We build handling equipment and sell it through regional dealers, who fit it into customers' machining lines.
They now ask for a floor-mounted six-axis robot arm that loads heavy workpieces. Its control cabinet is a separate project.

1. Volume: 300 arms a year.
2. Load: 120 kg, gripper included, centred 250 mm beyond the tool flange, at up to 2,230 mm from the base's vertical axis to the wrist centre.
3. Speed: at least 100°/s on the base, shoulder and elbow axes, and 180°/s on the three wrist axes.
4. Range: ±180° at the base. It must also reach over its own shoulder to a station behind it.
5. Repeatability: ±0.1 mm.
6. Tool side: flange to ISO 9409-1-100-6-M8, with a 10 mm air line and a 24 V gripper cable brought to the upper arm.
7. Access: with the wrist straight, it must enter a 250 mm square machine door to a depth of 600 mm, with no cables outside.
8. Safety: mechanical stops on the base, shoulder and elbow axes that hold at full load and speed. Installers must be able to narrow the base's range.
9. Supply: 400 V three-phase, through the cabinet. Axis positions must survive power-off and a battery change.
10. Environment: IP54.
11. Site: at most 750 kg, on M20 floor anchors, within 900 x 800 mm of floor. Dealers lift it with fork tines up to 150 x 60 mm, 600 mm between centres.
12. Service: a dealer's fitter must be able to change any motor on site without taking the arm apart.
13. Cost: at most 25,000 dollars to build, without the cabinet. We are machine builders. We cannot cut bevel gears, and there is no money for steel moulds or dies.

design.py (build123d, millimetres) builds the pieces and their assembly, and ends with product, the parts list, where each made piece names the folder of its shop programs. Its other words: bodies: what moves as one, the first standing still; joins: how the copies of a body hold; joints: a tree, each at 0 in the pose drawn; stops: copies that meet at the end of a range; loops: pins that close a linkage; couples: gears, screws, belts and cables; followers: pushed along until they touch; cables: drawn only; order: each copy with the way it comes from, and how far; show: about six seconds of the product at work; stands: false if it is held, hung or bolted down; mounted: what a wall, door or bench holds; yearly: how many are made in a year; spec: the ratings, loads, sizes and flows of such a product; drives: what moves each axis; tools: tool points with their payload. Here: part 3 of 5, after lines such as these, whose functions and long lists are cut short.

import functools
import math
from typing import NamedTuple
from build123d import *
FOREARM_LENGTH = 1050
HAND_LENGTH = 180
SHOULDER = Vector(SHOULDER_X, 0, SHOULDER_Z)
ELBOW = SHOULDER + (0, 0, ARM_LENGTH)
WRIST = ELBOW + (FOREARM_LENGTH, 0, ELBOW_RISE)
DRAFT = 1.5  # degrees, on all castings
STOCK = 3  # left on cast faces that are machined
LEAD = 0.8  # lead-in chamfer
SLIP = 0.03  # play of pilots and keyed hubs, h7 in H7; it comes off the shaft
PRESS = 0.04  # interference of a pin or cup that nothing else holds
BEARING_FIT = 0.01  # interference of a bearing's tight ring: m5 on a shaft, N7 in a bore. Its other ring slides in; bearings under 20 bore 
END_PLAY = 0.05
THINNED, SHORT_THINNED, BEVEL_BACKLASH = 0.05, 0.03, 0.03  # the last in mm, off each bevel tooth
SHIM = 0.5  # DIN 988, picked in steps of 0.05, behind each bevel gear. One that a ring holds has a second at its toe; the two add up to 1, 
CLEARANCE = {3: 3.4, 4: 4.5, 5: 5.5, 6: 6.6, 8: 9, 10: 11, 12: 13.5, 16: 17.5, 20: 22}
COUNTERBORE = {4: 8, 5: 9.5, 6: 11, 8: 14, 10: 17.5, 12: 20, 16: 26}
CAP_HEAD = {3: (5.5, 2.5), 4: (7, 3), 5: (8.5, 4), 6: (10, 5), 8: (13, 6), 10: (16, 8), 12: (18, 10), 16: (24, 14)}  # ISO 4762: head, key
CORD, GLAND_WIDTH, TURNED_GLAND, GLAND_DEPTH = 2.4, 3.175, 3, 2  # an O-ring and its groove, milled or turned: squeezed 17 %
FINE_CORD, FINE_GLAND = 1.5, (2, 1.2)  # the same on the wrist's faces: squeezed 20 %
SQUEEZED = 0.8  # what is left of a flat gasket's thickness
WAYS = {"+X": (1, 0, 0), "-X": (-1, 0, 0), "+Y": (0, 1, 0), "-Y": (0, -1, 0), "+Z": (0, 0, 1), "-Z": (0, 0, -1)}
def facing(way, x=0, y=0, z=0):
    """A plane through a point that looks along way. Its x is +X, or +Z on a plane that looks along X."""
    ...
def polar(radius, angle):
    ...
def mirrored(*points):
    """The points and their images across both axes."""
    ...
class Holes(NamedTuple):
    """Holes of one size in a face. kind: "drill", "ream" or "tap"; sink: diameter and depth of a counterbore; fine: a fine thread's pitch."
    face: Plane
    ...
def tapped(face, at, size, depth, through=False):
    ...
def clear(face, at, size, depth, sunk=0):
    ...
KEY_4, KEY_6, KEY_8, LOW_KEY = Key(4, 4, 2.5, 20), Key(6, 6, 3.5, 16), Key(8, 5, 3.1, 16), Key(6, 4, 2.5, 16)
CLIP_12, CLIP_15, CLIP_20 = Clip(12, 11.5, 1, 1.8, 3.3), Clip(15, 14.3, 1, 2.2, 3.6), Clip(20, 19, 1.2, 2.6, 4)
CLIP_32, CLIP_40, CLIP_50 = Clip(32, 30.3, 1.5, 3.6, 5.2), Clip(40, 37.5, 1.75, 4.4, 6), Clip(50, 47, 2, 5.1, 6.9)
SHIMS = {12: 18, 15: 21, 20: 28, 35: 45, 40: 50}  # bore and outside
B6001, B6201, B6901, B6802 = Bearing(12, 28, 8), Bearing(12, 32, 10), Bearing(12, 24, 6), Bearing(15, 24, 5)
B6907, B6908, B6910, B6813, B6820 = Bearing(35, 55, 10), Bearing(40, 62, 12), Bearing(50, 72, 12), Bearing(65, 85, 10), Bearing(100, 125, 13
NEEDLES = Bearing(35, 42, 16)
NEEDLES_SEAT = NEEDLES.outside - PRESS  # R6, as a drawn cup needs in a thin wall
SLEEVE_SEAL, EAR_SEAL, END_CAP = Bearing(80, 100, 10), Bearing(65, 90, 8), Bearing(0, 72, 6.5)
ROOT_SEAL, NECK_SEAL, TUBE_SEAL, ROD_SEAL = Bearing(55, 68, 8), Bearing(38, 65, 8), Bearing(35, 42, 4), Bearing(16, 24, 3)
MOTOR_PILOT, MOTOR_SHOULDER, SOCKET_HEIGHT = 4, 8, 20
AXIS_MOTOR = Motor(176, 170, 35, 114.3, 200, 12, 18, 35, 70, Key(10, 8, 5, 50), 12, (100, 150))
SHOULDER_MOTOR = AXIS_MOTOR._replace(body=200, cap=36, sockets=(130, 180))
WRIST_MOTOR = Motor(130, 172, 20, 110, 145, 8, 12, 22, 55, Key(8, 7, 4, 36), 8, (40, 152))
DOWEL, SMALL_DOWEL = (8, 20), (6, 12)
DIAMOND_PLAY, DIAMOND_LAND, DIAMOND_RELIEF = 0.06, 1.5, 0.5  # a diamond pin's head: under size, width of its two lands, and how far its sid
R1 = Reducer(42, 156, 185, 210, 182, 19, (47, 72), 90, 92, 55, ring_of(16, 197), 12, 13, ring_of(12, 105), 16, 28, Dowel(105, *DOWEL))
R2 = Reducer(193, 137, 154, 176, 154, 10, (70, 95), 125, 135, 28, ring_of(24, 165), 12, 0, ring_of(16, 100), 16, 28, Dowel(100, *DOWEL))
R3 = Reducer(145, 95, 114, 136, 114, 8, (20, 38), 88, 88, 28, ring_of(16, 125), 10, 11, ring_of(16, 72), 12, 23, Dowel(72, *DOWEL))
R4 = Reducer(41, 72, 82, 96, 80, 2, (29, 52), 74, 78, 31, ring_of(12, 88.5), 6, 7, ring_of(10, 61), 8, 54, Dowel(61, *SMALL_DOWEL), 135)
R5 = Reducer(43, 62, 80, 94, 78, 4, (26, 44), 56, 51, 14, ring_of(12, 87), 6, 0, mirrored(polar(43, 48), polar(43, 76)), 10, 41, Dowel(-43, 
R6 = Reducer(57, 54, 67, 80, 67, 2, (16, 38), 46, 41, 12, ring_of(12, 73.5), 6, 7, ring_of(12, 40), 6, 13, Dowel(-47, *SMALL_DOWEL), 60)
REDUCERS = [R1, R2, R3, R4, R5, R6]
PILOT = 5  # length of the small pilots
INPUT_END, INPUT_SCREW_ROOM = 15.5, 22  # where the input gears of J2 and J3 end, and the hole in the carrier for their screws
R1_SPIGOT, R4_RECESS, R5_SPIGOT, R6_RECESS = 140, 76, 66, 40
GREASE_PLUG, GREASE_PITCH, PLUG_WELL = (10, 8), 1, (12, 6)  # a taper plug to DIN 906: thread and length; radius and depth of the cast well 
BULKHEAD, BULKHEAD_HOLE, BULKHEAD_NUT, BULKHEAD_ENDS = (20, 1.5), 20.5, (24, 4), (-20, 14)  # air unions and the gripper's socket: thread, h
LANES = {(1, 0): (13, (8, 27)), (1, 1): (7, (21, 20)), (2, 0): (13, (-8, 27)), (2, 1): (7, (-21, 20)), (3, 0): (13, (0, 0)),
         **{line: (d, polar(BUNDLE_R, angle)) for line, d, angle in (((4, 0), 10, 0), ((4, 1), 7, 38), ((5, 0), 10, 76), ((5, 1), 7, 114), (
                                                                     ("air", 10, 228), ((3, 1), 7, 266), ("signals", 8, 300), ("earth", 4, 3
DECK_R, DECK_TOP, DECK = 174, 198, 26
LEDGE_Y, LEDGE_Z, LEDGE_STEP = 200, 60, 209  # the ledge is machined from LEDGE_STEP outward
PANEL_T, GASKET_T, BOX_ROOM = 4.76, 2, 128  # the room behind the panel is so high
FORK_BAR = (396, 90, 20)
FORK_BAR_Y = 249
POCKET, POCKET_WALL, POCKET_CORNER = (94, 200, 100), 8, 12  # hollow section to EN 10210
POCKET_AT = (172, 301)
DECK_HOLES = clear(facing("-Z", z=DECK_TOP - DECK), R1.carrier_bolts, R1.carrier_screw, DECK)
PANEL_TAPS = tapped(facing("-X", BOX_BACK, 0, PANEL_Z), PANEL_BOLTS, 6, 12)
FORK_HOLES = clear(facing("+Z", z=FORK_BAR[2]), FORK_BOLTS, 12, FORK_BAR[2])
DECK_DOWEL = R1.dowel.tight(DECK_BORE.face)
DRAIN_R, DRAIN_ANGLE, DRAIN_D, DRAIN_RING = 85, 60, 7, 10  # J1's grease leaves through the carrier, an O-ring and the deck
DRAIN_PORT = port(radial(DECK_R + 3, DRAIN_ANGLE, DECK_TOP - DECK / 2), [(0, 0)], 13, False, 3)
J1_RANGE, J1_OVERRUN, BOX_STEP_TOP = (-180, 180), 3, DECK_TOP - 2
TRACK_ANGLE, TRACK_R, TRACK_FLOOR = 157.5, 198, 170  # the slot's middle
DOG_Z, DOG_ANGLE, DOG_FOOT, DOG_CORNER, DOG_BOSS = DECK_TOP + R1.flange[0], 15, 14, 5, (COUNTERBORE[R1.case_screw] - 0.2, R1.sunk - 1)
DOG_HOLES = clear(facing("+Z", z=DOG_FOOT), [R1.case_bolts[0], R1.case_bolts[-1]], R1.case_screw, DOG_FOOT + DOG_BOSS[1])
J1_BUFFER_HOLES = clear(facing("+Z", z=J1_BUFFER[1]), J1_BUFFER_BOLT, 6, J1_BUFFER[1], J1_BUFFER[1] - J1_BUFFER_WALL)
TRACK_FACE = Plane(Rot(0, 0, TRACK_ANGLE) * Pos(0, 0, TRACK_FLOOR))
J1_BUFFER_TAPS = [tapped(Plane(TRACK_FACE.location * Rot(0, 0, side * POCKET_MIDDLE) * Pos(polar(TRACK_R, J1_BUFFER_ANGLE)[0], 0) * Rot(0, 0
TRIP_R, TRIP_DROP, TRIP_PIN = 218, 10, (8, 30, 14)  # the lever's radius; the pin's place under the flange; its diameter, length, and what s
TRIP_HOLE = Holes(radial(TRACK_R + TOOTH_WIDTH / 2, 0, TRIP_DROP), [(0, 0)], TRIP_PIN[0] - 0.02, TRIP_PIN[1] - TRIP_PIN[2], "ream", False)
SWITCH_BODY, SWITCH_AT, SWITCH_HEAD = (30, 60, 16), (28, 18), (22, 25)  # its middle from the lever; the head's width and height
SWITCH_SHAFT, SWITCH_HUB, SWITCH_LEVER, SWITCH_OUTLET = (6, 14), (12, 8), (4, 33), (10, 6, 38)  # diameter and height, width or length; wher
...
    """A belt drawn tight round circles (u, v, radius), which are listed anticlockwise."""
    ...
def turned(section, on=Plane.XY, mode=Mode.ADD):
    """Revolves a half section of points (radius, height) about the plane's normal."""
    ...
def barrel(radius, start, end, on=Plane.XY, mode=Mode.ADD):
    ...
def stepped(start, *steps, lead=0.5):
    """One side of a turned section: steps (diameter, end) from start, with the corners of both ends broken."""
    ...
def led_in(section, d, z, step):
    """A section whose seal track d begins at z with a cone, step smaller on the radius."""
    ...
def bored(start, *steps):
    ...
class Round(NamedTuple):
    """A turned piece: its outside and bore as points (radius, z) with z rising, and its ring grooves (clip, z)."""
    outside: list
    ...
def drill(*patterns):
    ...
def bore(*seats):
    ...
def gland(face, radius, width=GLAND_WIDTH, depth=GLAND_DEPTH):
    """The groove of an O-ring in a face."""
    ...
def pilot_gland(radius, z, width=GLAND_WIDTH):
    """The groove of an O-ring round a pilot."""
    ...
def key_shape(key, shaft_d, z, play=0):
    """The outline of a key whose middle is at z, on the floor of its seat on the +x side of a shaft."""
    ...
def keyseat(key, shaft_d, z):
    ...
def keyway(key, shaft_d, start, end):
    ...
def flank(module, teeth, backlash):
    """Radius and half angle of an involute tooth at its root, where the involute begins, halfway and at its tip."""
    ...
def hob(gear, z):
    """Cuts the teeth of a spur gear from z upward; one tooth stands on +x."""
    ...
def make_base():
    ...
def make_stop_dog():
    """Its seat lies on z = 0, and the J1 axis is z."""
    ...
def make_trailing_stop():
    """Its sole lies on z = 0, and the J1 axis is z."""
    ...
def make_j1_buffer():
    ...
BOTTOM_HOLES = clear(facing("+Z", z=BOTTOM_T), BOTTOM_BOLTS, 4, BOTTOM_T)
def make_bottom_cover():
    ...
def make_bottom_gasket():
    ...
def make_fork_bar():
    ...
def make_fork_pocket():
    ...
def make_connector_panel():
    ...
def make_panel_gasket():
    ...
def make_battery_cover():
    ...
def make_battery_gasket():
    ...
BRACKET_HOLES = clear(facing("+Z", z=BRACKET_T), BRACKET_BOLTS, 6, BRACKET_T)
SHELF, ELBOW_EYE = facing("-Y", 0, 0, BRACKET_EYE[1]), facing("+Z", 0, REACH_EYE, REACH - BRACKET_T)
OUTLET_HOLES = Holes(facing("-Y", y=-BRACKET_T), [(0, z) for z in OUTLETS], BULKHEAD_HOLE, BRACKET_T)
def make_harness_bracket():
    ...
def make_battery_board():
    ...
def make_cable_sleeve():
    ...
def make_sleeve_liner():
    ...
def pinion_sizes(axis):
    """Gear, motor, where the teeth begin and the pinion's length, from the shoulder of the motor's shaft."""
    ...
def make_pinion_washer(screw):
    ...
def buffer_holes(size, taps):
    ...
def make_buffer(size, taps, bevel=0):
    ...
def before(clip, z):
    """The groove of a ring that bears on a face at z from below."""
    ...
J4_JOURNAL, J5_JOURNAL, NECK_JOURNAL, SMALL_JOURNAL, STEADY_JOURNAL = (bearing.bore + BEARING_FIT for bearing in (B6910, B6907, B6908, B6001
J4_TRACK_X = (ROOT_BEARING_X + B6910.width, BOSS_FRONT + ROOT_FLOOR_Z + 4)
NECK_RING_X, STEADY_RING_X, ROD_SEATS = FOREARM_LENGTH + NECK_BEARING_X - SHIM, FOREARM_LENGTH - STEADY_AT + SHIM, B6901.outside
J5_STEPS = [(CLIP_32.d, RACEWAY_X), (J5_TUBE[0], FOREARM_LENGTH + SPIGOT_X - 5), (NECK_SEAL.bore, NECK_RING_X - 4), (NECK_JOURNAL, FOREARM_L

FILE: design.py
ROD_STEPS_X = (ROD_BEARING_X + B6901.width, *(FOREARM_LENGTH - z for z in (STEADY_AT + B6802.width, STEADY_AT - 4, TUBE_END)), J6_ROD_X[1])
J4_SHAFT = Round(led_in(stepped(J4_TUBE_X[0], (J4_JOURNAL, J4_TRACK_X[0]), (ROOT_SEAL.bore, J4_TRACK_X[1]), (J4_TUBE[0], J4_SHOULDER_X), (B6910.bore, J4_TUBE_X[1])), ROOT_SEAL.bore, J4_TRACK_X[0], 0.7),
                 bored(J4_TUBE_X[0], (NEEDLES_SEAT, NEEDLES_X + NEEDLES.width), (J4_TUBE[1], J4_TUBE_X[1])), [before(CLIP_50, WHEEL_X[4])])
J5_SHAFT = Round(led_in(led_in(stepped(J5_TUBE_X[0], *J5_STEPS), J5_TUBE[0], J5_STEPS[0][1], 1.5), NECK_SEAL.bore, J5_STEPS[1][1], 1.5),
                 bored(J5_TUBE_X[0], (ROD_SEATS, ROD_SEALS_X[0] + ROD_SEAL.width), (J5_TUBE[1], ROD_SEALS_X[1] - ROD_SEAL.width), (ROD_SEATS, J5_TUBE_X[1])),
                 [before(CLIP_32, WHEEL_X[5]), (CLIP_32, WHEEL_X[5] + WHEEL_WIDTH), before(CLIP_40, NECK_RING_X)])
J6_SHAFT = Round(led_in(stepped(J6_ROD_X[0], *zip((SMALL_JOURNAL, ROD_SEAL.bore, STEADY_JOURNAL, ROD_NECK, SMALL_JOURNAL), ROD_STEPS_X)), ROD_SEAL.bore, ROD_STEPS_X[0], 0.7),
                 (), [before(CLIP_12, WHEEL_X[6]), (CLIP_12, FOREARM_LENGTH - SMALL_TOE + SHIM), (CLIP_15, STEADY_RING_X)])
SMALL_KEY_AT, LARGE_KEY_AT = (SMALL_TOE + SMALL_HUB[1] - SHIM) / 2, (TUBE_END + TUBE_BEVEL_HUB[1]) / 2
SHAFTS = {4: J4_SHAFT, 5: J5_SHAFT, 6: J6_SHAFT}
KEYSEATS = {4: (WHEEL_X[4] + 32, J4_TUBE_X[1] - 14), 5: (WHEEL_X[5] + WHEEL_WIDTH / 2, FOREARM_LENGTH - LARGE_KEY_AT), 6: (WHEEL_X[6] + 11, FOREARM_LENGTH - SMALL_KEY_AT)}
FRONT_KEY = {4: (KEY_8, B6910.bore), 5: (KEY_8, J5_TUBE[0]), 6: (KEY_4, B6001.bore)}
SHAFT_KEYS = {axis: [(WHEEL_KEY[axis], WHEEL_BORE[axis], rear), (*FRONT_KEY[axis], front)] for axis, (rear, front) in KEYSEATS.items()}


def make_shaft(axis):
    with BuildPart() as shaft:
        SHAFTS[axis].build()
        for seat in SHAFT_KEYS[axis]:
            keyseat(*seat)
    return shaft.part


# ================================================================ wrist
@functools.cache
def wrist_body():
    (flange_r, flange_t), (root_r, root_x, neck_x) = WRIST_FLANGE, NECK_ROOT
    with BuildPart() as body:
        turned([(0, J4_FACE), (flange_r, J4_FACE), (flange_r, J4_FACE + flange_t - 2, 3), (root_r, J4_FACE + flange_t, 3), (root_r - 2, root_x, 30), (NECK_R, neck_x, 60), (NECK_R, HEAD_FRONT - 1.5), (NECK_R - 1.5, HEAD_FRONT), (0, HEAD_FRONT)], facing("+X"))
        barrel(HEAD_R, HEAD_NEAR, HEAD_FAR, facing("+Y"))
    return body.part


@functools.cache
def wrist_room():
    with BuildPart() as room:
        neck = B6907.outside / 2 - STOCK
        turned([(0, J4_FACE - 40), (NECK_CORE, J4_FACE - 40), (NECK_CORE, J4_FACE + 26), (neck, J4_FACE + 36), (neck, HEAD_ROOM_BACK - 1), (HEAD_CORE, HEAD_ROOM_BACK + 2), (HEAD_CORE, HEAD_R + 36), (0, HEAD_R + 36)], facing("+X"))
        barrel(R5_SPIGOT / 2 - STOCK, 0, HEAD_FAR + 30, facing("+Y"))
    return room.part


def make_wrist_housing():
    with BuildPart() as housing:
        add(wrist_body())
        spigot = (R4_RECESS - SLIP) / 2
        turned([(0, SPIGOT_X), (spigot - LEAD, SPIGOT_X), (spigot, SPIGOT_X + LEAD), (spigot, J4_FACE), (0, J4_FACE)], facing("+X"))
        add(wrist_room(), mode=Mode.SUBTRACT)
        bore(NECK_SEAL_SEAT, REAR_SEAT, REAR_RELIEF, FRONT_FLAT, CAP_SEAT, FRONT_SEAT, HEAD_BORE, TRUNNION_BORE)
        gland(*TRUNNION_GLAND, *FINE_GLAND)
        drill(WRIST_TAPS, HEAD_TAPS, TRUNNION_TAPS, *WRIST_DOWELS, *WRIST_ZEROS, *HEAD_GREASE)
    return housing.part


def ear_outline(on=Plane.XY):
    corner, end, half = EAR_END
    with BuildSketch(on) as sketch:
        with BuildLine():
            ThreePointArc((0, EAR_R), (-EAR_R, 0), (0, -EAR_R))
            Polyline((0, -EAR_R), (corner, -EAR_R), (end, -half), (end, half), (corner, EAR_R), (0, EAR_R))
        make_face()
        fillet(sketch.vertices().filter_by_position(Axis.X, corner - 1, end + 1), 12)
    return sketch.sketch


@functools.cache
def swing_body():
    shoulder, back, back_r = NOSE_BACK
    with BuildPart() as cheeks:
        extrude(ear_outline(EAR_FACE), EAR_OUT - EAR_IN)
        extrude(hull((0, 0, R5.flange_r), (NOSE_FRONT - 26, 0, 24), on=HOOP_BORE.face), HOOP_IN - HOOP_OUT)
        for side in (1, -1):  # draft on the inner faces
            spread = R5.flange_r * math.tan(math.radians(DRAFT))
            gap = [(0, EAR_IN), (side * R5.flange_r, EAR_IN - spread), (side * R5.flange_r, HOOP_IN + spread), (0, HOOP_IN)]
            extrude(outline(gap, facing("-X")), HAND_LENGTH, both=True, mode=Mode.SUBTRACT)
    with BuildPart() as body:
        turned([(0, back - 8), (back_r, back, 10), (R6.flange_r, shoulder, 8), (R6.flange_r, NOSE_FRONT), (0, NOSE_FRONT)], facing("+X"))
        extrude(oblong(2 * (EAR_END[1] + 0.5), 2 * R6.flange_r, 0, EAR_FACE), COVER_T, mode=Mode.SUBTRACT)
        add(cheeks.part)
        extrude(hull((SIDE_X, 0, BRIDGE_R), (back + 12, -44, 10), (back + 12, 44, 10), on=facing("-Y", y=EAR_IN - 4)), EAR_IN - HOOP_IN - 8)
    return body.part


@functools.cache
def swing_room():
    with BuildPart() as room:
        extrude(hull((SIDE_X, 0, BEVEL_ROOM_R), (NOSE_BACK[0], 0, BEVEL_ROOM_R + 4), on=facing("+Y", y=-TRUNNION_IN)), TRUNNION_IN + 24)
        pilot, floor = R6.pilot_r - STOCK, NOSE_FRONT - NOSE_BORE.depth
        turned([(0, NOSE_BACK[1] + 10), (42, NOSE_BACK[1] + 10, 10), (pilot - 4, floor + 1), (pilot - 4, NOSE_FRONT + 40), (0, NOSE_FRONT + 40)], facing("+X"))
    return room.part


def make_swing_body():
    with BuildPart() as swing:
        add(swing_body())
        add(swing_room(), mode=Mode.SUBTRACT)
        bore(EAR_BORE, EAR_SEAL_BORE, SIDE_BORE, SIDE_THROAT, HOOP_BORE, NOSE_BORE)
        drill(EAR_TAPS, EAR_DOWELS, HOOP_TAPS, HOOP_DRAINS, NOSE_TAPS, *NOSE_GREASE, *SWING_ZEROS)
    return swing.part


def cover_pocket(grow=0):
    large, small, _ = COVER_POCKET
    return hull((0, 0, large + grow), (SIDE_X, 0, small + grow))


def make_gear_cover():
    with BuildPart() as cover:
        extrude(ear_outline(), COVER_T)
        chamfer(cover.edges().group_by(Axis.Z)[-1], COVER_CHAMFER)
        extrude(cover_pocket(), COVER_POCKET[2], mode=Mode.SUBTRACT)
        width, depth = FINE_GLAND
        extrude(cover_pocket(COVER_RING + width / 2) - cover_pocket(COVER_RING - width / 2), depth, mode=Mode.SUBTRACT)
        bore(IDLER_SEAT, *COVER_SEATS)
        drill(COVER_HOLES, COVER_DOWEL_HOLES, COVER_GREASE)
    return cover.part


HOOD = Round(stepped(0, (2 * R5.flange_r, HOOD_T), lead=1), [(R5.pilot_r + LEAD, 0), (R5.pilot_r, LEAD), (R5.pilot_r, HOOD_T - HOOD_FLOOR), (0, HOOD_T - HOOD_FLOOR), (0, HOOD_T)])
EAR_JOURNAL = B6813.bore + BEARING_FIT
TRUNNION = Round(led_in(stepped(TRUNNION_IN, (TRUNNION_PILOT - SLIP, -HEAD_NEAR), (EAR_JOURNAL, EAR_BEARING_AT + B6813.width), (TRUNNION_FLANGE, -EAR_OUT)), EAR_JOURNAL, -HEAD_NEAR, 2),
                 bored(TRUNNION_IN, (TRUNNION_LIP, SMALL_HUB[1]), (B6201.outside, -EAR_OUT)))
SPUR_JOURNALS = ((SMALL_TOE - SHAFT_NOSE, SMALL_HUB[1] + B6201.width), (OUTER_BEARING, OUTER_BEARING + B6001.width - 0.5))
SPUR_SHAFT = Round(stepped(SPUR_JOURNALS[0][0], (SMALL_JOURNAL, SPUR_JOURNALS[0][1]), (IDLER_COLLAR, SPUR_AT), (2 * SPUR.tip, SPUR_AT + SPUR.width), (IDLER_COLLAR, OUTER_BEARING),
                           (SMALL_JOURNAL, SPUR_JOURNALS[1][1])), (), [before(CLIP_12, SMALL_TOE - SHIM)])
IDLER = Round(stepped(SPUR_AT, (2 * SPUR.tip, SPUR_AT + SPUR.width)), bored(SPUR_AT, (B6001.outside - BEARING_FIT, IDLER_BEARING_AT + B6001.width), (IDLER_LIP, SPUR_AT + SPUR.width)))
COVER_FLOOR = COVER_POCKET[2] - EAR_OUT
IDLER_PIN = Round(stepped(IDLER_BEARING_AT - SHAFT_NOSE, (B6001.bore, IDLER_BEARING_AT + B6001.width), (IDLER_COLLAR, COVER_FLOOR - IDLER_FLANGE[1]),
                          (IDLER_FLANGE[0], COVER_FLOOR), (IDLER_STUB + PRESS, COVER_T - EAR_OUT)), (), [before(CLIP_12, IDLER_BEARING_AT)])
TOOL_FLANGE = Round(stepped(1 - PILOT, (R6_RECESS - SLIP, 0), (FLANGE_D, FLANGE_T), lead=LEAD),
                    [(0, 1 - PILOT), (0, FLANGE_T - FLANGE_RECESS[1]), (FLANGE_RECESS[0] / 2, FLANGE_T - FLANGE_RECESS[1]), (FLANGE_RECESS[0] / 2, FLANGE_T - LEAD), (FLANGE_RECESS[0] / 2 + LEAD, FLANGE_T)])


def make_reducer_hood():
    with BuildPart() as hood:
        HOOD.build()
        drill(HOOD_HOLES, HOOD_GREASE)
    return hood.part


def make_trunnion():
    with BuildPart() as trunnion:
        TRUNNION.build()
        drill(TRUNNION_HOLES)
    return trunnion.part


def make_spur_shaft():
    with BuildPart() as shaft:
        SPUR_SHAFT.build()
        hob(SPUR, SPUR_AT)
        keyseat(KEY_4, B6001.bore, SMALL_KEY_AT)
    return shaft.part


def make_idler():
    with BuildPart() as idler:
        IDLER.build()
        hob(SPUR, SPUR_AT)
    return idler.part


def make_idler_pin():
    with BuildPart() as pin:
        IDLER_PIN.build()
    return pin.part


def make_tool_flange():
    with BuildPart() as flange:
        TOOL_FLANGE.build()
        drill(FLANGE_TAPS, FLANGE_DOWEL, FLANGE_HOLES, FLANGE_PIN, FLANGE_ZERO)
    return flange.part


# ================================================================ bought parts
@functools.cache
def make_screw(size, length):
    head, key = CAP_HEAD[size]
    with BuildPart() as screw:
        turned([(0, -length), (size / 2 - 0.6, -length), (size / 2, 0.6 - length), (size / 2, 0), (head / 2, 0), (head / 2, 0.9 * size), (0.44 * head, size), (0, size)])
        with BuildSketch(Plane.XY.offset(size)):
            RegularPolygon(key / 2, 6, major_radius=False)
        extrude(amount=-0.55 * size, mode=Mode.SUBTRACT)
    return screw.part

@functools.cache
def make_ring(bore_d, outside, width):
    """A plain ring or washer on z = 0."""
    with BuildPart() as ring:
        turned([(bore_d / 2, 0), (outside / 2, 0), (outside / 2, width), (bore_d / 2, width)])
    return ring.part


@functools.cache
def make_clip(clip):
    """It is widest on +x and tapers toward its gap, where it has a lug with an eye on each side."""
    inner, taper, gap = clip.groove / 2, clip.back / 5, clip.d / 12
    with BuildPart() as circlip:
        with BuildSketch():
            with Locations((taper, 0)):
                Circle(inner + clip.back - taper)
            add(disc(inner + clip.lug) & oblong(clip.d, 2 * (gap + clip.lug), 0, facing("+Z", -clip.d / 2)))
            Circle(inner, mode=Mode.SUBTRACT)
            Rectangle(clip.d, 2 * gap, align=(Align.MAX, Align.CENTER), mode=Mode.SUBTRACT)
            eye = gap + clip.lug / 2
            with Locations([(-math.sqrt((inner + 0.55 * clip.lug) ** 2 - eye ** 2), side * eye) for side in (1, -1)]):
                Circle(clip.lug / 5, mode=Mode.SUBTRACT)
        extrude(amount=clip.t)
    return circlip.part


def make_shim(bore_d):
    return make_ring(bore_d + 0.1, SHIMS[bore_d], SHIM)


@functools.cache
def make_inner_ring(bearing):
    with BuildPart() as ring:
        land = (bearing.bore + 0.32 * (bearing.outside - bearing.bore)) / 2
        Round([(land, 0), (land, bearing.width)], stepped(0, (bearing.bore, bearing.width), lead=-bearing.corner)).build()
        with Locations((0, 0, bearing.width / 2)):  # the raceway
            Torus(bearing.balls[0], bearing.balls[1] + 0.1, mode=Mode.SUBTRACT)
    return ring.part


@functools.cache
def make_outer_ring(bearing):
    """The outer ring with the balls and both seals."""
    small, large, width = bearing.bore / 2, bearing.outside / 2, bearing.width
    inner, land = small + 0.32 * (large - small) + 0.05, small + 0.7 * (large - small)
    with BuildPart() as ring:
        turned([(inner, 0.3), (land, 0.3), (land, 0), *stepped(0, (bearing.outside, width), lead=bearing.corner), (land, width), (land, width - 0.3), (inner, width - 0.3)])
        with Locations((0, 0, width / 2)):
            Torus(*bearing.balls)
    return ring.part


@functools.cache
def make_lip_seal(seal):
    """Its lip looks toward z = 0."""
    lip, rim, width, t = seal.bore / 2, seal.outside / 2, seal.width, min(2, seal.width / 4)
    with BuildPart() as ring:
        turned([(lip + t / 2, width), *stepped(0, (seal.outside, width), lead=t / 4)[::-1], (rim - t, 0), (rim - t, width - t), (lip + 1.5 * t, width - t),
                (lip + 1.25 * t, t / 2), (lip + 0.4 * t, t / 2), (lip, 1.25 * t), (lip + t / 2, 2 * t)])
    return ring.part


def well_lane(line):
    """Where a line passes the seal in the turret's well, from the middle of the bundle."""
    return [WELL_LANES[1] * offset for offset in LANES[line][1]]


def make_well_seal():
    d, _, height = WELL_SEAL
    with BuildPart() as seal:
        Round(stepped(0, (d, height), lead=2.5)).build()
        drill(*(Holes(facing("+Z", 0, WELL_LANES[0], height), [well_lane(line)], LANES[line][0], height) for line in LANES))
    return seal.part


def make_end_cap():
    rim, width = END_CAP.outside / 2, END_CAP.width
    with BuildPart() as cap:
        turned([(0, width), *stepped(0, (END_CAP.outside, width))[::-1], (rim - 2, 0), (rim - 2, width - 2), (0, width - 2)])
    return cap.part


@functools.cache
def make_o_ring(bore_d, cord=CORD):
    with BuildPart() as ring:
        Torus((bore_d + cord) / 2, cord / 2)
    return ring.part


def make_cover_ring():
    """An O-ring as it lies in the gear cover's groove."""
    path = cover_pocket(COVER_RING).wire()
    with BuildPart() as ring:
        sweep(disc(FINE_CORD / 2, Plane(path @ 0, z_dir=path % 0)), path)
    return ring.part


def make_needle_bearing():
    """The cup with its needles and seals; they run on the shaft itself."""
    with BuildPart() as cup:
        Round(stepped(0, (NEEDLES.outside, NEEDLES.width), lead=0.8), bored(0, (NEEDLES.bore + SLIP, NEEDLES.width))).build()
    return cup.part


@functools.cache
def make_key(key):
    with BuildPart() as piece:
        extrude(key_shape(key, 2 * key.sunk, 0), key.h)
    return piece.part


def make_dowel(d, length):
    with BuildPart() as pin:
        Round(stepped(0, (d, length), lead=d / 10)).build()
    return pin.part


def make_diamond_pin(d, length):
    """Its head is relieved along x, where the pilot or round pin lies that alone centres the joint."""
    r, land = (d - DIAMOND_PLAY) / 2, DIAMOND_LAND / 2
    edge = math.sqrt(r ** 2 - land ** 2)
    with BuildPart() as pin:
        Round(stepped(0, (d, length / 2), (2 * r, length), lead=d / 10)).build()
        for side in (1, -1):
            relief = [(land, edge), (r - DIAMOND_RELIEF, 0), (land, -edge), (land, -d), (d, -d), (d, d), (land, d)]
            extrude(outline([(side * u, side * v) for u, v in relief], facing("+Z", z=length / 2)), length / 2, mode=Mode.SUBTRACT)
    return pin.part


def make_set_screw(size, length):
    with BuildPart() as screw:
        Round(stepped(-length, (size, 0))).build()
        with BuildSketch():
            RegularPolygon(size / 4, 6, major_radius=False)
        extrude(amount=-length / 2, mode=Mode.SUBTRACT)
    return screw.part


def make_grommet():
    (inner, lip, t), (neck, length), groove = GROMMET, GROMMET_NECK, BRACKET_EYE[0] / 2
    with BuildPart() as grommet:
        turned([(inner / 2, -t - length, 1.5), (neck / 2, -t - length), (neck / 2, -t), (lip / 2, -t), (lip / 2, 0), (groove, 0),
                (groove, BRACKET_T), (lip / 2, BRACKET_T), (lip / 2, BRACKET_T + t), (inner / 2, BRACKET_T + t, 1.5)])
    return grommet.part


def make_tie(d):
    """A cable tie drawn round the diameter d, its head toward +x."""
    width, t = TIE
    with BuildPart() as tie:
        add(make_ring(d, d + 2 * t, width))
        extrude(oblong(6, 10, 1, facing("+Z", d / 2 + 4)), width)
    return tie.part


@functools.cache
def make_warning_plate():
    length, width, t = WARNING_PLATE
    with BuildPart() as plate:
        extrude(oblong(length, width, 3), t)
        drill(WARNING_HOLES)
    return plate.part


def make_standoff():
    with BuildPart() as standoff:
        turned([(1.5, 0), (STANDOFF_HOLE / 2, 0), (STANDOFF_HOLE / 2, STANDOFF), (1.5, STANDOFF)])
    return standoff.part


def make_nut(size, across, height):
    with BuildPart() as nut:
        with BuildSketch():
            RegularPolygon(across / 2, 6, major_radius=False)
            Circle(size / 2, mode=Mode.SUBTRACT)
        extrude(amount=height)
    return nut.part


def make_gland():
    with BuildPart() as cable_gland:
        add(make_nut(10, 15, 3.5))
        turned([(3.3, -8), (6, -8), (6, 5.5), (8.4, 5.5), (8.4, 16), (6, 22), (3.3, 22)])
    return cable_gland.part


SWITCH_HOLES = clear(facing("+Z", z=SWITCH_BODY[2]), SWITCH_TAPS.at, SWITCH_TAPS.d, SWITCH_BODY[2])
SWITCH_PIVOT = facing("+X", z=SWITCH_SHAFT[1])
SWITCH_CORD = facing("+X", SWITCH_AT[0] + SWITCH_BODY[0] / 2, SWITCH_OUTLET[2], SWITCH_BODY[2] / 2)


def make_limit_switch():
    """A sealed switch with a rotary head; it lies on z = 0, and its lever stands over the origin."""
    with BuildPart() as switch:
        extrude(oblong(*SWITCH_BODY[:2], 2, facing("+Z", *SWITCH_AT)), SWITCH_BODY[2])
        extrude(oblong(SWITCH_BODY[0] - 4, SWITCH_HEAD[0], 2, facing("+Z", SWITCH_AT[0])), SWITCH_HEAD[1])
        barrel(SWITCH_OUTLET[0] / 2, 0, SWITCH_OUTLET[1], SWITCH_CORD)
        barrel((SWITCH_SHAFT[0] + SLIP) / 2, 0, SWITCH_AT[0] + END_PLAY, SWITCH_PIVOT, Mode.SUBTRACT)
        drill(SWITCH_HOLES)
    return switch.part


def make_switch_lever():
    with BuildPart() as lever:
        barrel(SWITCH_SHAFT[0] / 2, 0, SWITCH_AT[0], SWITCH_PIVOT)
        barrel(SWITCH_HUB[0] / 2, -SWITCH_HUB[1] / 2, SWITCH_HUB[1] / 2, SWITCH_PIVOT)
        barrel(SWITCH_LEVER[0] / 2, 0, SWITCH_LEVER[1], Plane.XY.offset(SWITCH_SHAFT[1]))
    return lever.part


@functools.cache
def make_bulkhead(mouth, passage=0):
    """A push-in union with its passage, or a socket; its flange bears on z = 0."""
    (low, high), thread = BULKHEAD_ENDS, BULKHEAD[0]
    with BuildPart() as bulkhead:
        add(make_nut(thread - 3, *BULKHEAD_NUT))
        Round(stepped(low, (thread - 4, low + 6), (thread, 0), (thread - 2, high))).build()
        barrel(mouth / 2, 2, high, mode=Mode.SUBTRACT)
        if passage:
            barrel(passage / 2, low, high, mode=Mode.SUBTRACT)
    return bulkhead.part


def make_inlet(inlet):
    """A bulkhead housing with its pin insert; the cabinet's hood is keyed to it."""
    _, flange, (width, length), bolts = inlet
    with BuildPart() as housing:
        extrude(oblong(*flange, 3), 4)
        extrude(oblong(flange[0], length + 6, 5), INLET_HEIGHT)
        extrude(oblong(width - 1, length - 1, 2), -INLET_DEPTH)
        extrude(oblong(width - 2, length - 2, 2, Plane.XY.offset(INLET_HEIGHT)), -14, mode=Mode.SUBTRACT)
        with Locations(Plane.XY.offset(INLET_HEIGHT - 14)), GridLocations(11, 9, 2, int(length // 10)):
            Cylinder(1.25, 10, align=(Align.CENTER, Align.CENTER, Align.MIN))
        drill(clear(facing("+Z", z=4), mirrored((bolts[0] / 2, bolts[1] / 2)), 4, 4))
    return housing.part


@functools.cache
def make_bevel(gear, toe, hub, bore_d, key, *steps):
    """A straight mitre gear with its apex at the origin and its hub toward +z; one tooth and the keyway stand on +x.
    steps: diameter and end of smaller bores at the toe, before the keyed one."""
    cone, m = gear.r * math.sqrt(2), gear.module
    near, virtual = 1 - gear.width / cone, gear.teeth * math.sqrt(2)

    def on_cone(height, scale=1):
        return scale * (gear.r + height / math.sqrt(2)), scale * (gear.r - height / math.sqrt(2))

    def gap(scale):
        def point(r, half, side):
            across, height = side * r * math.sin(math.radians(180 / virtual - half)), r * math.cos(math.radians(180 / virtual - half)) - cone
            radial, axial = on_cone(height, scale)
            return radial, scale * across, axial

        root, low, middle, tip = flank(m, virtual, BEVEL_BACKLASH)
        fall, rise = ([point(r, half, side) for r, half in (root, low, middle, tip, (tip[0] + 1, tip[1]))] for side in (-1, 1))
        with BuildLine(mode=Mode.PRIVATE) as line:
            for side in (fall, rise):
                ThreePointArc(side[1:4])
            Polyline(fall[1], fall[0], rise[0], rise[1])
            Polyline(fall[3], fall[4], rise[4], rise[3])
        return line.wire()

    heel = on_cone(-1.5 * m)
    cutter = Solid.make_loft([gap(near - 0.05), gap(1.05)], ruled=True)
    with BuildPart() as bevel:
        end = hub[1] - SHIM - END_PLAY
        inside = bored(toe, *steps, (bore_d + SLIP, end))
        turned([(near * gear.r * 2 - toe, toe), on_cone(m, near), on_cone(m), heel, (hub[0] / 2, heel[1]), (hub[0] / 2, end - HUB_CHAMFER), (hub[0] / 2 - HUB_CHAMFER, end), *inside[::-1]])
        add([Rot(0, 0, (k + 0.5) * 360 / gear.teeth) * cutter for k in range(gear.teeth)], mode=Mode.SUBTRACT)
        keyway(key, bore_d, steps[-1][1] if steps else toe - 1, hub[1])
    return bevel.part


BEVEL_SET_TAP = tapped(facing("-X", -TUBE_BEVEL_HUB[0] / 2, 0, LARGE_KEY_AT), [(0, 0)], 6, (TUBE_BEVEL_HUB[0] - J5_TUBE[0]) / 2 + 0.5, True)


def make_tube_bevel():
    with BuildPart() as bevel:
        add(make_bevel(LARGE_BEVEL, LARGE_TOE, TUBE_BEVEL_HUB, J5_TUBE[0], KEY_8, (TUBE_BEVEL_THROAT, SMALL_HUB[1]), (B6001.outside, TUBE_END)))
        drill(BEVEL_SET_TAP)
    return bevel.part


# A servo motor is sold as one unit: stator housing, rotor, brake and encoder.
BRAKE_LENGTH, SOCKET_THREAD, SOCKET_BOSS, PLUG = 46, (32, 1.5), (36, 6), (44, 22, 28, 39)


def motor_section(motor, z):
    half, cut = motor.frame / 2, (motor.circle - CAP_HEAD[motor.screw][0] - 4) / math.sqrt(2) - motor.frame / 2
    return outline(sorted(mirrored((half, cut), (cut, half)), key=lambda p: math.atan2(p[1], p[0])), Plane.XY.offset(z))


def socket_face(motor, which):
    return facing("+Y", 0, motor.frame / 2, -motor.sockets[which])


def socket(motor, which):
    for d, top in (SOCKET_BOSS, (SOCKET_THREAD[0], SOCKET_HEIGHT)):
        barrel(d / 2, -1, top, socket_face(motor, which))


@functools.cache
def make_stator(motor):
    with BuildPart() as stator:
        extrude(oblong(motor.frame, motor.frame, 14), -motor.flange)
        extrude(motor_section(motor, 0), BRAKE_LENGTH - motor.body)
        Round(stepped(-1, (motor.pilot - SLIP, MOTOR_PILOT))).build()
        socket(motor, 0)
        journal, gap = motor.shaft / 2 + 3.05, 0.28 * motor.frame + 0.5
        turned([(0, MOTOR_PILOT), (journal, MOTOR_PILOT), (journal, -20), (gap, -20), (gap, BRAKE_LENGTH + 12 - motor.body), (journal, BRAKE_LENGTH + 12 - motor.body), (journal, -motor.body), (0, -motor.body)], mode=Mode.SUBTRACT)
        drill(clear(Plane.XY, motor.bolts, motor.screw, motor.flange))
    return stator.part


@functools.cache
def make_rotor(motor):
    journal, drum, end = motor.shaft + 6, 0.56 * motor.frame, BRAKE_LENGTH + 12.5 - motor.body
    with BuildPart() as rotor:
        Round(stepped(-motor.body - 10, (12, 4 - motor.body), (journal, end), (drum, -20.5), (journal, MOTOR_SHOULDER), (motor.shaft - SLIP, motor.reach))).build()
        extrude(key_shape(motor.key, motor.shaft, motor.reach - 4 - motor.key.length / 2), motor.key.h)
        drill(tapped(facing("+Z", z=motor.reach), [(0, 0)], motor.end_screw, 2.5 * motor.end_screw))
    return rotor.part


@functools.cache
def make_brake(motor):
    with BuildPart() as brake:
        extrude(motor_section(motor, -motor.body), BRAKE_LENGTH)
        chamfer(brake.edges().group_by(Axis.Z)[0], 2)
        socket(motor, 1)
        barrel(motor.shaft / 2 + 3.3, -motor.body, 0, mode=Mode.SUBTRACT)
    return brake.part


@functools.cache
def make_encoder(motor):
    back, radius = -motor.body - motor.cap, 0.33 * motor.frame
    with BuildPart() as encoder:
        turned([(0, back), (radius, back, 6), (radius, -motor.body), (6.3, -motor.body), (6.3, -motor.body - 11), (0, -motor.body - 11)])
    return encoder.part


def make_plug():
    """A keyed plug with a swivel outlet, on its coupling nut; z = 0 on the motor's side."""
    nut, nut_top, shell, top = PLUG
    with BuildPart() as plug:
        turned([(0, SOCKET_HEIGHT), (SOCKET_THREAD[0] / 2, SOCKET_HEIGHT), (SOCKET_THREAD[0] / 2, SOCKET_BOSS[1] + 1), (nut / 2, SOCKET_BOSS[1] + 1), (nut / 2, nut_top + 2, 2), (shell / 2, nut_top + 2), (shell / 2, top, 4), (0, top)])
    return plug.part


# A reducer is sold as one unit: pin housing, carrier on its two main bearings, and input.
def ring_heights(reducer):
    """Where the O-rings sit on a reducer's pilots, and the radius there."""
    rings = [(reducer.flange[1] + 4.5, reducer.pilot_r)]
    return rings + [(reducer.flange[0] - 6, reducer.body_r)] * (reducer is R5)


def case_holes(reducer):
    return clear(facing("-Z", z=reducer.flange[0]), reducer.case_bolts, reducer.case_screw, reducer.flange[1] - reducer.flange[0], reducer.sunk)


def carrier_holes(reducer):
    if reducer in (R4, R5):
        return clear(facing("+Z", z=reducer.length), reducer.carrier_bolts, reducer.carrier_screw, reducer.length, reducer.length - reducer.grip)
    return tapped(facing("-Z"), reducer.carrier_bolts, reducer.carrier_screw, reducer.grip)


def make_case(reducer):
    low, high = reducer.flange
    with BuildPart() as case:
        outside = stepped(reducer.nose, (2 * reducer.body_r - SLIP, low), (2 * reducer.flange_r, high), (2 * reducer.pilot_r - SLIP, reducer.back), lead=1)
        Round(outside, [(reducer.carrier_r + 0.1, reducer.nose), (reducer.carrier_r + 0.1, reducer.back)]).build()
        if reducer.length < reducer.back:  # a back wall that carries the input shaft
            add(up(reducer.length + 1) * make_ring(2 * reducer.input_r + 0.2, 2 * reducer.carrier_r + 2, reducer.back - reducer.length - 1))
        if reducer is R5:  # the carrier's screws are reached through it
            drill(Holes(facing("+Z", z=R5.back), R5.carrier_bolts, COUNTERBORE[R5.carrier_screw], R5.back - R5.length))
        for z, radius in ring_heights(reducer):
            pilot_gland(radius, z)
        drill(case_holes(reducer))
    return case.part


def sleeve_taps():
    return tapped(facing("-Z", z=-PILOT), SLEEVE_HOLES.at, 5, 12)


def make_carrier(reducer):
    axis = REDUCERS.index(reducer) + 1
    spigot, screw_room = {1: R1_SPIGOT, 5: R5_SPIGOT}.get(axis), (INPUT_SCREW_ROOM, INPUT_END - 0.5)
    mouth, depth = {1: (SLEEVE_SEAL.bore + SLIP, 20), 2: screw_room, 3: screw_room, 4: (R4_RECESS, PILOT + 3), 5: (INPUT_BEVEL_HUB[0] + 10, 0), 6: (R6_RECESS, PILOT)}[axis]
    with BuildPart() as carrier:
        Round(stepped(-PILOT if spigot else 0, *[(spigot - SLIP, 0)] if spigot else [], (2 * reducer.carrier_r - SLIP, reducer.length), lead=LEAD)).build()
        barrel(mouth / 2, -PILOT, depth, mode=Mode.SUBTRACT)
        barrel(reducer.input_r + 0.1, depth, reducer.length, mode=Mode.SUBTRACT)
        if reducer.face_ring:
            gland(facing("-Z"), (reducer.face_ring + FINE_CORD) / 2, *FINE_GLAND)
        drill(carrier_holes(reducer), reducer.dowel.sliding(facing("-Z")))
        if reducer is R1:
            drain = facing("-Z", *polar(DRAIN_R, DRAIN_ANGLE))
            gland(drain, (DRAIN_RING + FINE_CORD) / 2, *FINE_GLAND)
            drill(sleeve_taps(), Holes(drain, [(0, 0)], DRAIN_D, R1.length))
    return carrier.part


CENTRE_TAPS = tapped(facing("+Z", z=CENTRE_WHEEL_Z - DECK_TOP), CENTRE_BOLTS.at, 8, 12, True)


def make_hollow_input():
    top = CENTRE_TAPS.face.origin.Z
    with BuildPart() as shaft:
        Round(stepped(20.5, (2 * R1.input_r, top - CENTRE_TAPS.depth), (144, top), (CENTRE_PILOT - SLIP, top + PILOT)), bored(20.5, (CENTRE_BORE, top + PILOT))).build()
        drill(CENTRE_TAPS)
    return shaft.part


def make_input_gear(reducer, motor, motor_z):
    """The reducer's sun gear, bored and keywayed for the motor whose flange is at motor_z."""
    end, floor = motor_z - MOTOR_SHOULDER, motor_z - motor.reach - 2
    with BuildPart() as gear:
        Round(stepped(INPUT_END, (2 * reducer.input_r, end)), bored(INPUT_END, (CLEARANCE[motor.end_screw], end))).build()
        barrel(motor.shaft / 2, floor, end, mode=Mode.SUBTRACT)
        keyway(motor.key, motor.shaft, floor, end)
    return gear.part


SET_SCREW_TAP = tapped(facing("-X", -R4.input_r, 0, J4_SOCKET[0] - 11), [(0, 0)], 6, R4.input_r - B6910.bore / 2 + 0.5, True)


def make_tube_input():
    end, depth = J4_SOCKET
    with BuildPart() as shaft:
        Round(stepped(PILOT + 5, (2 * R4.input_r, end)), bored(PILOT + 5, (J5_TUBE[0] + 4, end - depth), (B6910.bore + SLIP, end))).build()
        keyway(KEY_8, B6910.bore, end - depth, end)
        drill(SET_SCREW_TAP)
    return shaft.part


def make_stub_input(radius, end, clip, toe, hub, key):
    """An input shaft with a stub for a bevel gear, along z from the gear's apex."""
    with BuildPart() as shaft:
        Round(stepped(toe - SHAFT_NOSE, (clip.d, hub), (2 * radius, end)), (), [before(clip, toe - SHIM)]).build()
        keyseat(key, clip.d, (toe + hub - SHIM) / 2)
    return shaft.part


# ================================================================ places
AT_SHOULDER, AT_ELBOW, AT_WRIST = Pos(SHOULDER), Pos(ELBOW), Pos(WRIST)
AT_R1 = facing("+Z", z=DECK_TOP).location
AT_R2 = on_shoulder("+Y", J2_FACE).location
AT_R3 = AT_ELBOW * facing("+Y", y=J3_FACE).location
AT_R4 = AT_WRIST * facing("-X", J4_FACE).location
AT_R5 = AT_WRIST * facing("+Y", y=HEAD_FAR).location
AT_R6 = AT_WRIST * facing("-X", J6_FACE).location
AT_SHAFTS = AT_ELBOW * on_forearm("+X", 0).location
AT_FOREARM = AT_SHAFTS * Pos(0, 0, BOSS_FRONT)
AT_REAR = AT_WRIST * facing("-X").location  # these five look out from the apex of a bevel pair
AT_FAR = AT_WRIST * facing("+Y").location * Rot(0, 0, 180 / LARGE_BEVEL.teeth)
AT_CROSS = AT_WRIST * facing("-Y").location
AT_SIDE = AT_WRIST * facing("-Y", SIDE_X).location
AT_NOSE = AT_WRIST * facing("+X", SIDE_X).location
AT_IDLER = AT_WRIST * facing("-Y", SIDE_X / 2).location
AT_COVER = AT_WRIST * EAR_FACE.location
AT_HOOD = AT_R5 * Pos(0, 0, R5.flange[1])
AT_FLANGE = AT_WRIST * facing("+X", J6_FACE).location
AT_CENTRE_WHEEL = Pos(0, 0, CENTRE_WHEEL_Z)
AT_PANEL = PANEL_TAPS.face.offset(SQUEEZED * GASKET_T).location
AT_BOARD = AT_PANEL * Pos(*BOARD_AT, STANDOFF)
AT_BATTERY_COVER = AT_PANEL * Pos(*BATTERY_AT, PANEL_T + SQUEEZED * BATTERY_GASKET_T)
AT_GLAND = AT_PANEL * Pos(*GLAND_AT) * Rot(180, 0, 0)
AT_SWITCH, AT_SWITCH_GLAND = SWITCH_SEAT.location, SWITCH_GLAND_TAP.face.location
AT_DOG = Rot(0, 0, TRACK_ANGLE - J1_RANGE[1]) * facing("-Z", z=DOG_Z).location
AT_J1_BUFFERS = [taps.face.location for taps in J1_BUFFER_TAPS]
AT_FORKS = [Rot(0, 0, turn) * Pos(0, FORK_BAR_Y, LEDGE_Z) for turn in (0, 180)]
AT_BOTTOM = BOTTOM_TAPS.face.offset(SQUEEZED * GASKET_T).location
AT_BRACKETS = [AT_SHOULDER * ARM_BRACKET_TAPS.face.location, *(taps.face.location for taps in BASE_BRACKET_TAPS), AT_ELBOW * ELBOW_BRACKET_TAPS.face.location]
AT_EYES = [place * eye.location for place, eye in zip(AT_BRACKETS, (SHELF, SHELF, SHELF, ELBOW_EYE))]
AT_AIR_INLET, AT_AIR_OUTLET, AT_SOCKET = AT_PANEL * AIR_HOLE.places()[0], *(AT_BRACKETS[3] * place for place in OUTLET_HOLES.places())
AT_BUFFERS = [[AT_SHOULDER * taps.face.location for taps in pair] for pair in (SHOULDER_BUFFER_TAPS, ELBOW_BUFFER_TAPS)]
AT_EARTHS = [BASE_EARTH_TAP.face.location, AT_SHOULDER * ARM_EARTH_TAP.face.location]
AT_HOSE = Pos(0, STRUT_HOLE[1], STRUT_HOSE[1])
AT_HUB_CAP, AT_HEAD_CAP = AT_SHOULDER * HUB_FLOOR.location, AT_SHOULDER * HEAD_FLOOR.location
AT_WARNINGS = [(AT_ELBOW if axis > 2 else Pos()) * face.location for axis, face in WARNING_FACES.items()]


def motor_place(link, face, sockets):
    into = -face.z_dir
    return link * Plane(face.origin, x_dir=Vector(WAYS[sockets]).cross(into), z_dir=into).location


def meshed(place, wheel_place, wheel, pinion):
    """Turns a place about its z until a pinion there meshes with the wheel; their axes are parallel."""
    centre, hub = Plane(place), Plane(wheel_place)
    toward = hub.to_local_coords(centre.origin)
    angle = math.degrees(math.atan2(toward.Y, toward.X))
    tooth = polar(1, angle + 180 + (angle * wheel.teeth + 180) / pinion.teeth)
    return Plane(centre.origin, x_dir=hub.x_dir * tooth[0] + hub.y_dir * tooth[1], z_dir=centre.z_dir).location


MOTORS = {1: AXIS_MOTOR, 2: SHOULDER_MOTOR, 3: AXIS_MOTOR, 4: WRIST_MOTOR, 5: WRIST_MOTOR, 6: WRIST_MOTOR}
AT_MOTOR = {1: motor_place(Pos(), J1_MOTOR_FACE, "+X"), 2: motor_place(Pos(), J2_MOTOR_FACE, "+Z"), 3: motor_place(AT_ELBOW, J3_MOTOR_FACE, "-X"),
            **{axis: motor_place(AT_ELBOW, wrist_motor_face(axis), way) for axis, way in ((4, "+Y"), (5, "+Y"), (6, "+Z"))}}
AT_ROTOR = {1: meshed(AT_MOTOR[1], AT_CENTRE_WHEEL, CENTRE_WHEEL, J1_PINION),
            **{axis: Plane(AT_MOTOR[axis].position, x_dir=WAYS["+X"], z_dir=WAYS["-Y"]).location for axis in (2, 3)},
            **{axis: meshed(AT_MOTOR[axis], AT_SHAFTS, WHEELS[axis], PINIONS[axis]) for axis in (4, 5, 6)}}
AT_PINION = {axis: AT_ROTOR[axis] * Pos(0, 0, MOTOR_SHOULDER) for axis in PINION_HUB}
AT_PLUG = {(axis, which): AT_MOTOR[axis] * socket_face(motor, which).location for axis, motor in MOTORS.items() for which in (0, 1)}


def up(z):
    return Pos(0, 0, z)


def back(z):
    """At z, looking back."""
    return up(z) * Rot(180, 0, 0)


def key_place(key, shaft_d, z):
    return Pos(shaft_d / 2 - key.sunk, 0, z)


def pinion_end(axis, washer=0):
    return AT_PINION[axis] * up(pinion_sizes(axis)[3] - PINION_SINK[axis] + washer * END_WASHER[MOTORS[axis].end_screw][1])


def motor_screws(*axes):
    return [AT_MOTOR[axis] * Pos(u, v, -MOTORS[axis].flange) * Rot(180, 0, 0) for axis in axes for u, v in MOTORS[axis].bolts]


def motor_rings(*axes):
    return [AT_MOTOR[axis] * up(GLAND_DEPTH - CORD / 2) for axis in axes]


def reducer_ring(place, reducer, which=0):
    z, radius = ring_heights(reducer)[which]
    return place * up(z) * make_o_ring(2 * (radius - GLAND_DEPTH))


def fine_ring(place, bore_d):
    """An O-ring in a groove that runs into the +z side of a place."""
    return place * up(FINE_GLAND[1] - FINE_CORD / 2) * make_o_ring(bore_d, FINE_CORD)


# Every set of screws: size, length, and where the heads bear. All are class 12.9; all but those of caps, panel, bottom and earth go in with threadlocker.
SCREWS = {
    "J1 carrier screw": (16, 50, DECK_HOLES.places()),
    "J1 case screw": (12, 30, [AT_R1 * p for p in case_holes(R1).places()[len(DOG_HOLES.at):]]),
    "Dog screw": (12, 55, [AT_DOG * p for p in DOG_HOLES.places()]),
    "J1 buffer screw, thread lock": (6, 12, [tube * p for tube in AT_J1_BUFFERS for p in J1_BUFFER_HOLES.places()]),
    "Sleeve screw": (5, 16, [up(SLEEVE_Z) * p for p in SLEEVE_HOLES.places()]),
    "Centre wheel screw": (8, 30, [AT_CENTRE_WHEEL * p for p in CENTRE_BOLTS.places()]),
    "J1 pinion screw": (12, 40, [pinion_end(1, 1)]),
    "Axis motor screw": (12, 35, motor_screws(1, 3)),
    "Shoulder motor screw": (12, 30, motor_screws(2)),
    "Fork screw": (12, 35, [bar * p for bar in AT_FORKS for p in FORK_HOLES.places()]),

    "Panel screw": (6, 16, [AT_PANEL * p for p in PANEL_HOLES.places()]),
    "Bottom screw": (4, 10, [AT_BOTTOM * p for p in BOTTOM_HOLES.places()]),
    "Inlet screw": (4, 8, [AT_PANEL * p for p in INLET_TAPS.places(4)]),
    "Board screw": (3, 6, [AT_BOARD * Pos(u, v, BOARD_T) for u, v in BOARD_BOLTS]),
    "Battery cover screw": (4, 35, [AT_BATTERY_COVER * p for p in BATTERY_HOLES.places(SEALING_WASHER[2])]),
    "Switch screw": (4, 25, [AT_SWITCH * p for p in SWITCH_HOLES.places()]),
    "Earth stud": (6, 20, [AT_PANEL * Pos(*EARTH_AT) * Rot(180, 0, 0)]),
    "Earth screw": (6, 10, [place * up(EARTH_WASHER[2]) for place in AT_EARTHS]),
    "J2 case screw": (12, 45, [AT_R2 * p for p in case_holes(R2).places()]),
    "J2 carrier screw": (16, 40, [AT_SHOULDER * p for p in HUB_HOLES.places()]),
    "J2 input screw": (12, 100, [AT_R2 * back(INPUT_END)]),
    "J3 input screw": (12, 55, [AT_R3 * back(INPUT_END)]),
    "J3 case screw": (10, 25, [AT_R3 * p for p in case_holes(R3).places()]),
    "J3 carrier screw": (12, 35, [AT_SHOULDER * p for p in HEAD_HOLES.places()]),
    "Cap screw": (4, 10, [AT_SHOULDER * p for taps in (HUB_CAP_TAPS, HEAD_CAP_TAPS) for p in taps.places(CAP_T)]),
    "Bracket screw": (6, 16, [bracket * p for bracket in AT_BRACKETS for p in BRACKET_HOLES.places()]),
    "Buffer screw": (6, 20, [block * p for size, taps, blocks in zip((SHOULDER_BUFFER, ELBOW_BUFFER), (SHOULDER_BUFFER_TAPS, ELBOW_BUFFER_TAPS), AT_BUFFERS)
                             for block in blocks for p in buffer_holes(size, taps[0]).places()]),
    "Wrist motor screw": (8, 25, motor_screws(4, 5, 6)),
    "Warning plate screw": (3, 6, [plate * p for plate in AT_WARNINGS for p in WARNING_HOLES.places()]),
    "J4 pinion screw": (8, 45, [pinion_end(4, 1)]),
    "J5 pinion screw": (8, 35, [pinion_end(5, 1)]),
    "J6 pinion screw": (8, 25, [pinion_end(6, 1)]),
    "Forearm screw": (10, 40, [AT_FOREARM * p for p in ROOT_HOLES.places()]),
    "J4 case screw": (6, 30, [AT_R4 * p for p in case_holes(R4).places()]),
    "J4 carrier screw": (8, 65, [AT_R4 * p for p in carrier_holes(R4).places()]),
    "J5 carrier screw": (10, 55, [AT_R5 * p for p in carrier_holes(R5).places()]),
    "Hood screw": (6, 45, [AT_HOOD * p for p in HOOD_HOLES.places()]),
    "Trunnion screw": (4, 30, [AT_CROSS * p for p in TRUNNION_HOLES.places()]),
    "Cover screw": (5, 30, [AT_COVER * p for p in COVER_HOLES.places()]),
    "J6 case screw": (6, 25, [AT_R6 * p for p in case_holes(R6).places()]),
    "Flange screw": (6, 16, [AT_FLANGE * p for p in FLANGE_HOLES.places()]),
}
GREASE = [(body, link * p) for body, link, patterns in (("base", Pos(), [DRAIN_PORT]), ("turret", Pos(), [*TURRET_GREASE, DRUM_GREASE]), ("lower arm", AT_SHOULDER, ARM_GREASE),
                                                        ("elbow", AT_ELBOW, [J3_GREASE, *CASE_GREASE]), ("wrist", AT_WRIST, HEAD_GREASE), ("swing", AT_WRIST, NOSE_GREASE),
                                                        ("swing", AT_COVER, [COVER_GREASE]), ("swing", AT_HOOD, [HOOD_GREASE])) for holes in patterns for p in holes.places()]
DOWEL_PLACES = [link * holes.places(-holes.depth)[0] for link, holes in ((Pos(), DECK_DOWEL), *((AT_SHOULDER, holes) for holes in ARM_DOWELS), (AT_ELBOW, ELBOW_DOWEL))]
SMALL_DOWEL_PLACES = [*(AT_WRIST * holes.places(-holes.depth)[0] for holes in WRIST_DOWELS), AT_FLANGE * Pos(R6.dowel.x, 0) * back(R6.dowel.length / 2)]
COVER_DOWEL_LINE = Vector(COVER_DOWELS[0]) - Vector(COVER_DOWELS[1])
COVER_DOWEL_PLACES = [AT_WRIST * place * Plane((0, 0, 0), COVER_DOWEL_LINE).location for place in EAR_DOWELS.places(-EAR_DOWELS.depth)]
B6001_PLACES = [AT_SHAFTS * up(J6_ROD_X[0]), AT_REAR * up(SMALL_HUB[1]), *(shaft * up(OUTER_BEARING) for shaft in (AT_CROSS, AT_SIDE)), AT_IDLER * up(IDLER_BEARING_AT)]
B6201_PLACES = [shaft * up(SMALL_HUB[1]) for shaft in (AT_CROSS, AT_SIDE)]
SMALL_BEVEL_PLACES = [AT_REAR, AT_CROSS, AT_SIDE, AT_NOSE]
CLIP_12_PLACES = [*(apex * up(SMALL_TOE - SHIM - CLIP_12.t) for apex in SMALL_BEVEL_PLACES), AT_SHAFTS * up(WHEEL_X[6] - CLIP_12.t), AT_IDLER * up(IDLER_BEARING_AT - CLIP_12.t)]
CLIP_32_PLACES = [AT_SHAFTS * up(z) for z in (WHEEL_X[5] + WHEEL_WIDTH, WHEEL_X[5] - CLIP_32.t)]
KEY_4_PLACES = [*(AT_SHAFTS * key_place(*seat) for seat in SHAFT_KEYS[6]), *(shaft * key_place(KEY_4, B6001.bore, SMALL_KEY_AT) for shaft in (AT_CROSS, AT_SIDE, AT_NOSE))]
KEY_8_PLACES = [AT_SHAFTS * key_place(*seat) for seat in (*SHAFT_KEYS[4], SHAFT_KEYS[5][1])]
AT_LOW_KEY = AT_SHAFTS * key_place(*SHAFT_KEYS[5][0])


def screws(name):
    size, length, places = SCREWS[name]
    return [place * make_screw(size, length) for place in places]


if __name__ == "__main__":
    fork_bar, fork_pocket, bracket, grommet, spur_shaft = make_fork_bar(), make_fork_pocket(), make_harness_bracket(), make_grommet(), make_spur_shaft()
    plug, grease_plug, standoff = make_plug(), make_set_screw(*GREASE_PLUG), make_standoff()
    shoulder_buffer, elbow_buffer = make_buffer(SHOULDER_BUFFER, SHOULDER_BUFFER_TAPS[0], BUFFER_BEVEL), make_buffer(ELBOW_BUFFER, ELBOW_BUFFER_TAPS[0])
    large_dowel, small_dowel, bulkhead_nut = make_diamond_pin(*DOWEL), make_diamond_pin(*SMALL_DOWEL), make_nut(BULKHEAD[0], *BULKHEAD_NUT)
    small_bevel, tie = make_bevel(SMALL_BEVEL, SMALL_TOE, SMALL_HUB, B6001.bore, KEY_4), make_tie(GROMMET_NECK[0])
    end_plate, cable_gland, j1_buffer = make_pinion_washer(8), make_gland(), make_j1_buffer()
    assembly = Compound(children=[
        Location() * make_base(),  # Base-1
        *[place * fork_bar for place in AT_FORKS],  # Fork bar
        *[place * Pos(side * POCKET_AT[0], POCKET_AT[1] - FORK_BAR_Y, FORK_BAR[2] + POCKET[2] / 2) * fork_pocket for place in AT_FORKS for side in (1, -1)],  # Fork pocket
        *screws("Fork screw"),  # Fork screw
        BOTTOM_TAPS.face.location * make_bottom_gasket(),  # Bottom gasket-1
        AT_BOTTOM * make_bottom_cover(),  # Bottom cover-1
        *screws("Bottom screw"),  # Bottom screw
        PANEL_TAPS.face.location * make_panel_gasket(),  # Panel gasket-1
        AT_PANEL * make_connector_panel(),  # Connector panel-1
        *screws("Panel screw"),  # Panel screw
        AT_PANEL * Pos(*POWER_INLET[0], PANEL_T) * make_inlet(POWER_INLET),  # Power inlet-1
        AT_PANEL * Pos(*SIGNAL_INLET[0], PANEL_T) * make_inlet(SIGNAL_INLET),  # Signal inlet-1
        *screws("Inlet screw"),  # Inlet screw
        *[place * make_bulkhead(LANES["air"][0], 7) for place in (AT_AIR_INLET, AT_AIR_OUTLET)],  # Air union
        AT_SOCKET * make_bulkhead(14),  # Gripper socket-1
        *[place * back(-t) * bulkhead_nut for place, t in ((AT_AIR_INLET, PANEL_T), (AT_AIR_OUTLET, BRACKET_T), (AT_SOCKET, BRACKET_T))],  # Bulkhead nut
        *screws("Earth stud"),  # Earth stud
        *[place * make_ring(*EARTH_WASHER) for place in (AT_PANEL * Pos(*EARTH_AT, PANEL_T), *AT_EARTHS)],  # Toothed washer
        *screws("Earth screw"),  # Earth screw
        AT_PANEL * Pos(*EARTH_AT, PANEL_T + EARTH_WASHER[2]) * make_nut(6, 10, 5.2),  # Earth nut-1
        *[AT_PANEL * place * standoff for place in STANDOFF_HOLES.places(-PANEL_T)],  # Standoff
        AT_BOARD * make_battery_board(),  # Battery board-1
        *screws("Board screw"),  # Board screw
        *[place * cable_gland for place in (AT_GLAND, AT_SWITCH_GLAND)],  # Cable gland
        AT_PANEL * Pos(*GLAND_AT, PANEL_T) * make_nut(12, 15, 3),  # Gland nut-1
        AT_PANEL * Pos(*BATTERY_AT, PANEL_T) * make_battery_gasket(),  # Battery gasket-1
        AT_BATTERY_COVER * make_battery_cover(),  # Battery cover-1
        *[AT_BATTERY_COVER * place * make_ring(*SEALING_WASHER) for place in BATTERY_HOLES.places()],  # Sealing washer
        *screws("Battery cover screw"),  # Battery cover screw
        AT_SWITCH * make_limit_switch(),  # Limit switch-1
        AT_SWITCH * make_switch_lever(),  # Limit switch lever-1
        *screws("Switch screw"),  # Switch screw
        TRACK_FACE.location * make_trailing_stop(),  # Trailing stop-1
        *[place * j1_buffer for place in AT_J1_BUFFERS],  # J1 buffer
        *screws("J1 buffer screw, thread lock"),  # J1 buffer screw, thread lock

        AT_R1 * make_case(R1),  # J1 reducer case-1
        AT_R1 * make_carrier(R1),  # J1 reducer carrier-1
        AT_R1 * make_hollow_input(),  # J1 reducer input-1
        reducer_ring(AT_R1, R1),  # J1 O-ring-1
        fine_ring(AT_R1 * Pos(*polar(DRAIN_R, DRAIN_ANGLE)), DRAIN_RING),  # Drain O-ring-1
        *[place * large_dowel for place in DOWEL_PLACES],  # Dowel 8
        *screws("J1 carrier screw"),  # J1 carrier screw
        *screws("J1 case screw"),  # J1 case screw
        AT_DOG * make_stop_dog(),  # Stop dog-1
        *screws("Dog screw"),  # Dog screw
        AT_DOG * TRIP_HOLE.places(-TRIP_HOLE.depth)[0] * make_dowel(*TRIP_PIN[:2]),  # Trip pin-1
        up(SLEEVE_Z) * make_cable_sleeve(),  # Cable sleeve-1
        up(SLEEVE_Z) * make_sleeve_liner(),  # Sleeve liner-1
        up(SLEEVE_Z + SLEEVE_RING_Z) * make_o_ring(SLEEVE_SEAL.bore - 2 * GLAND_DEPTH),  # Sleeve O-ring-1
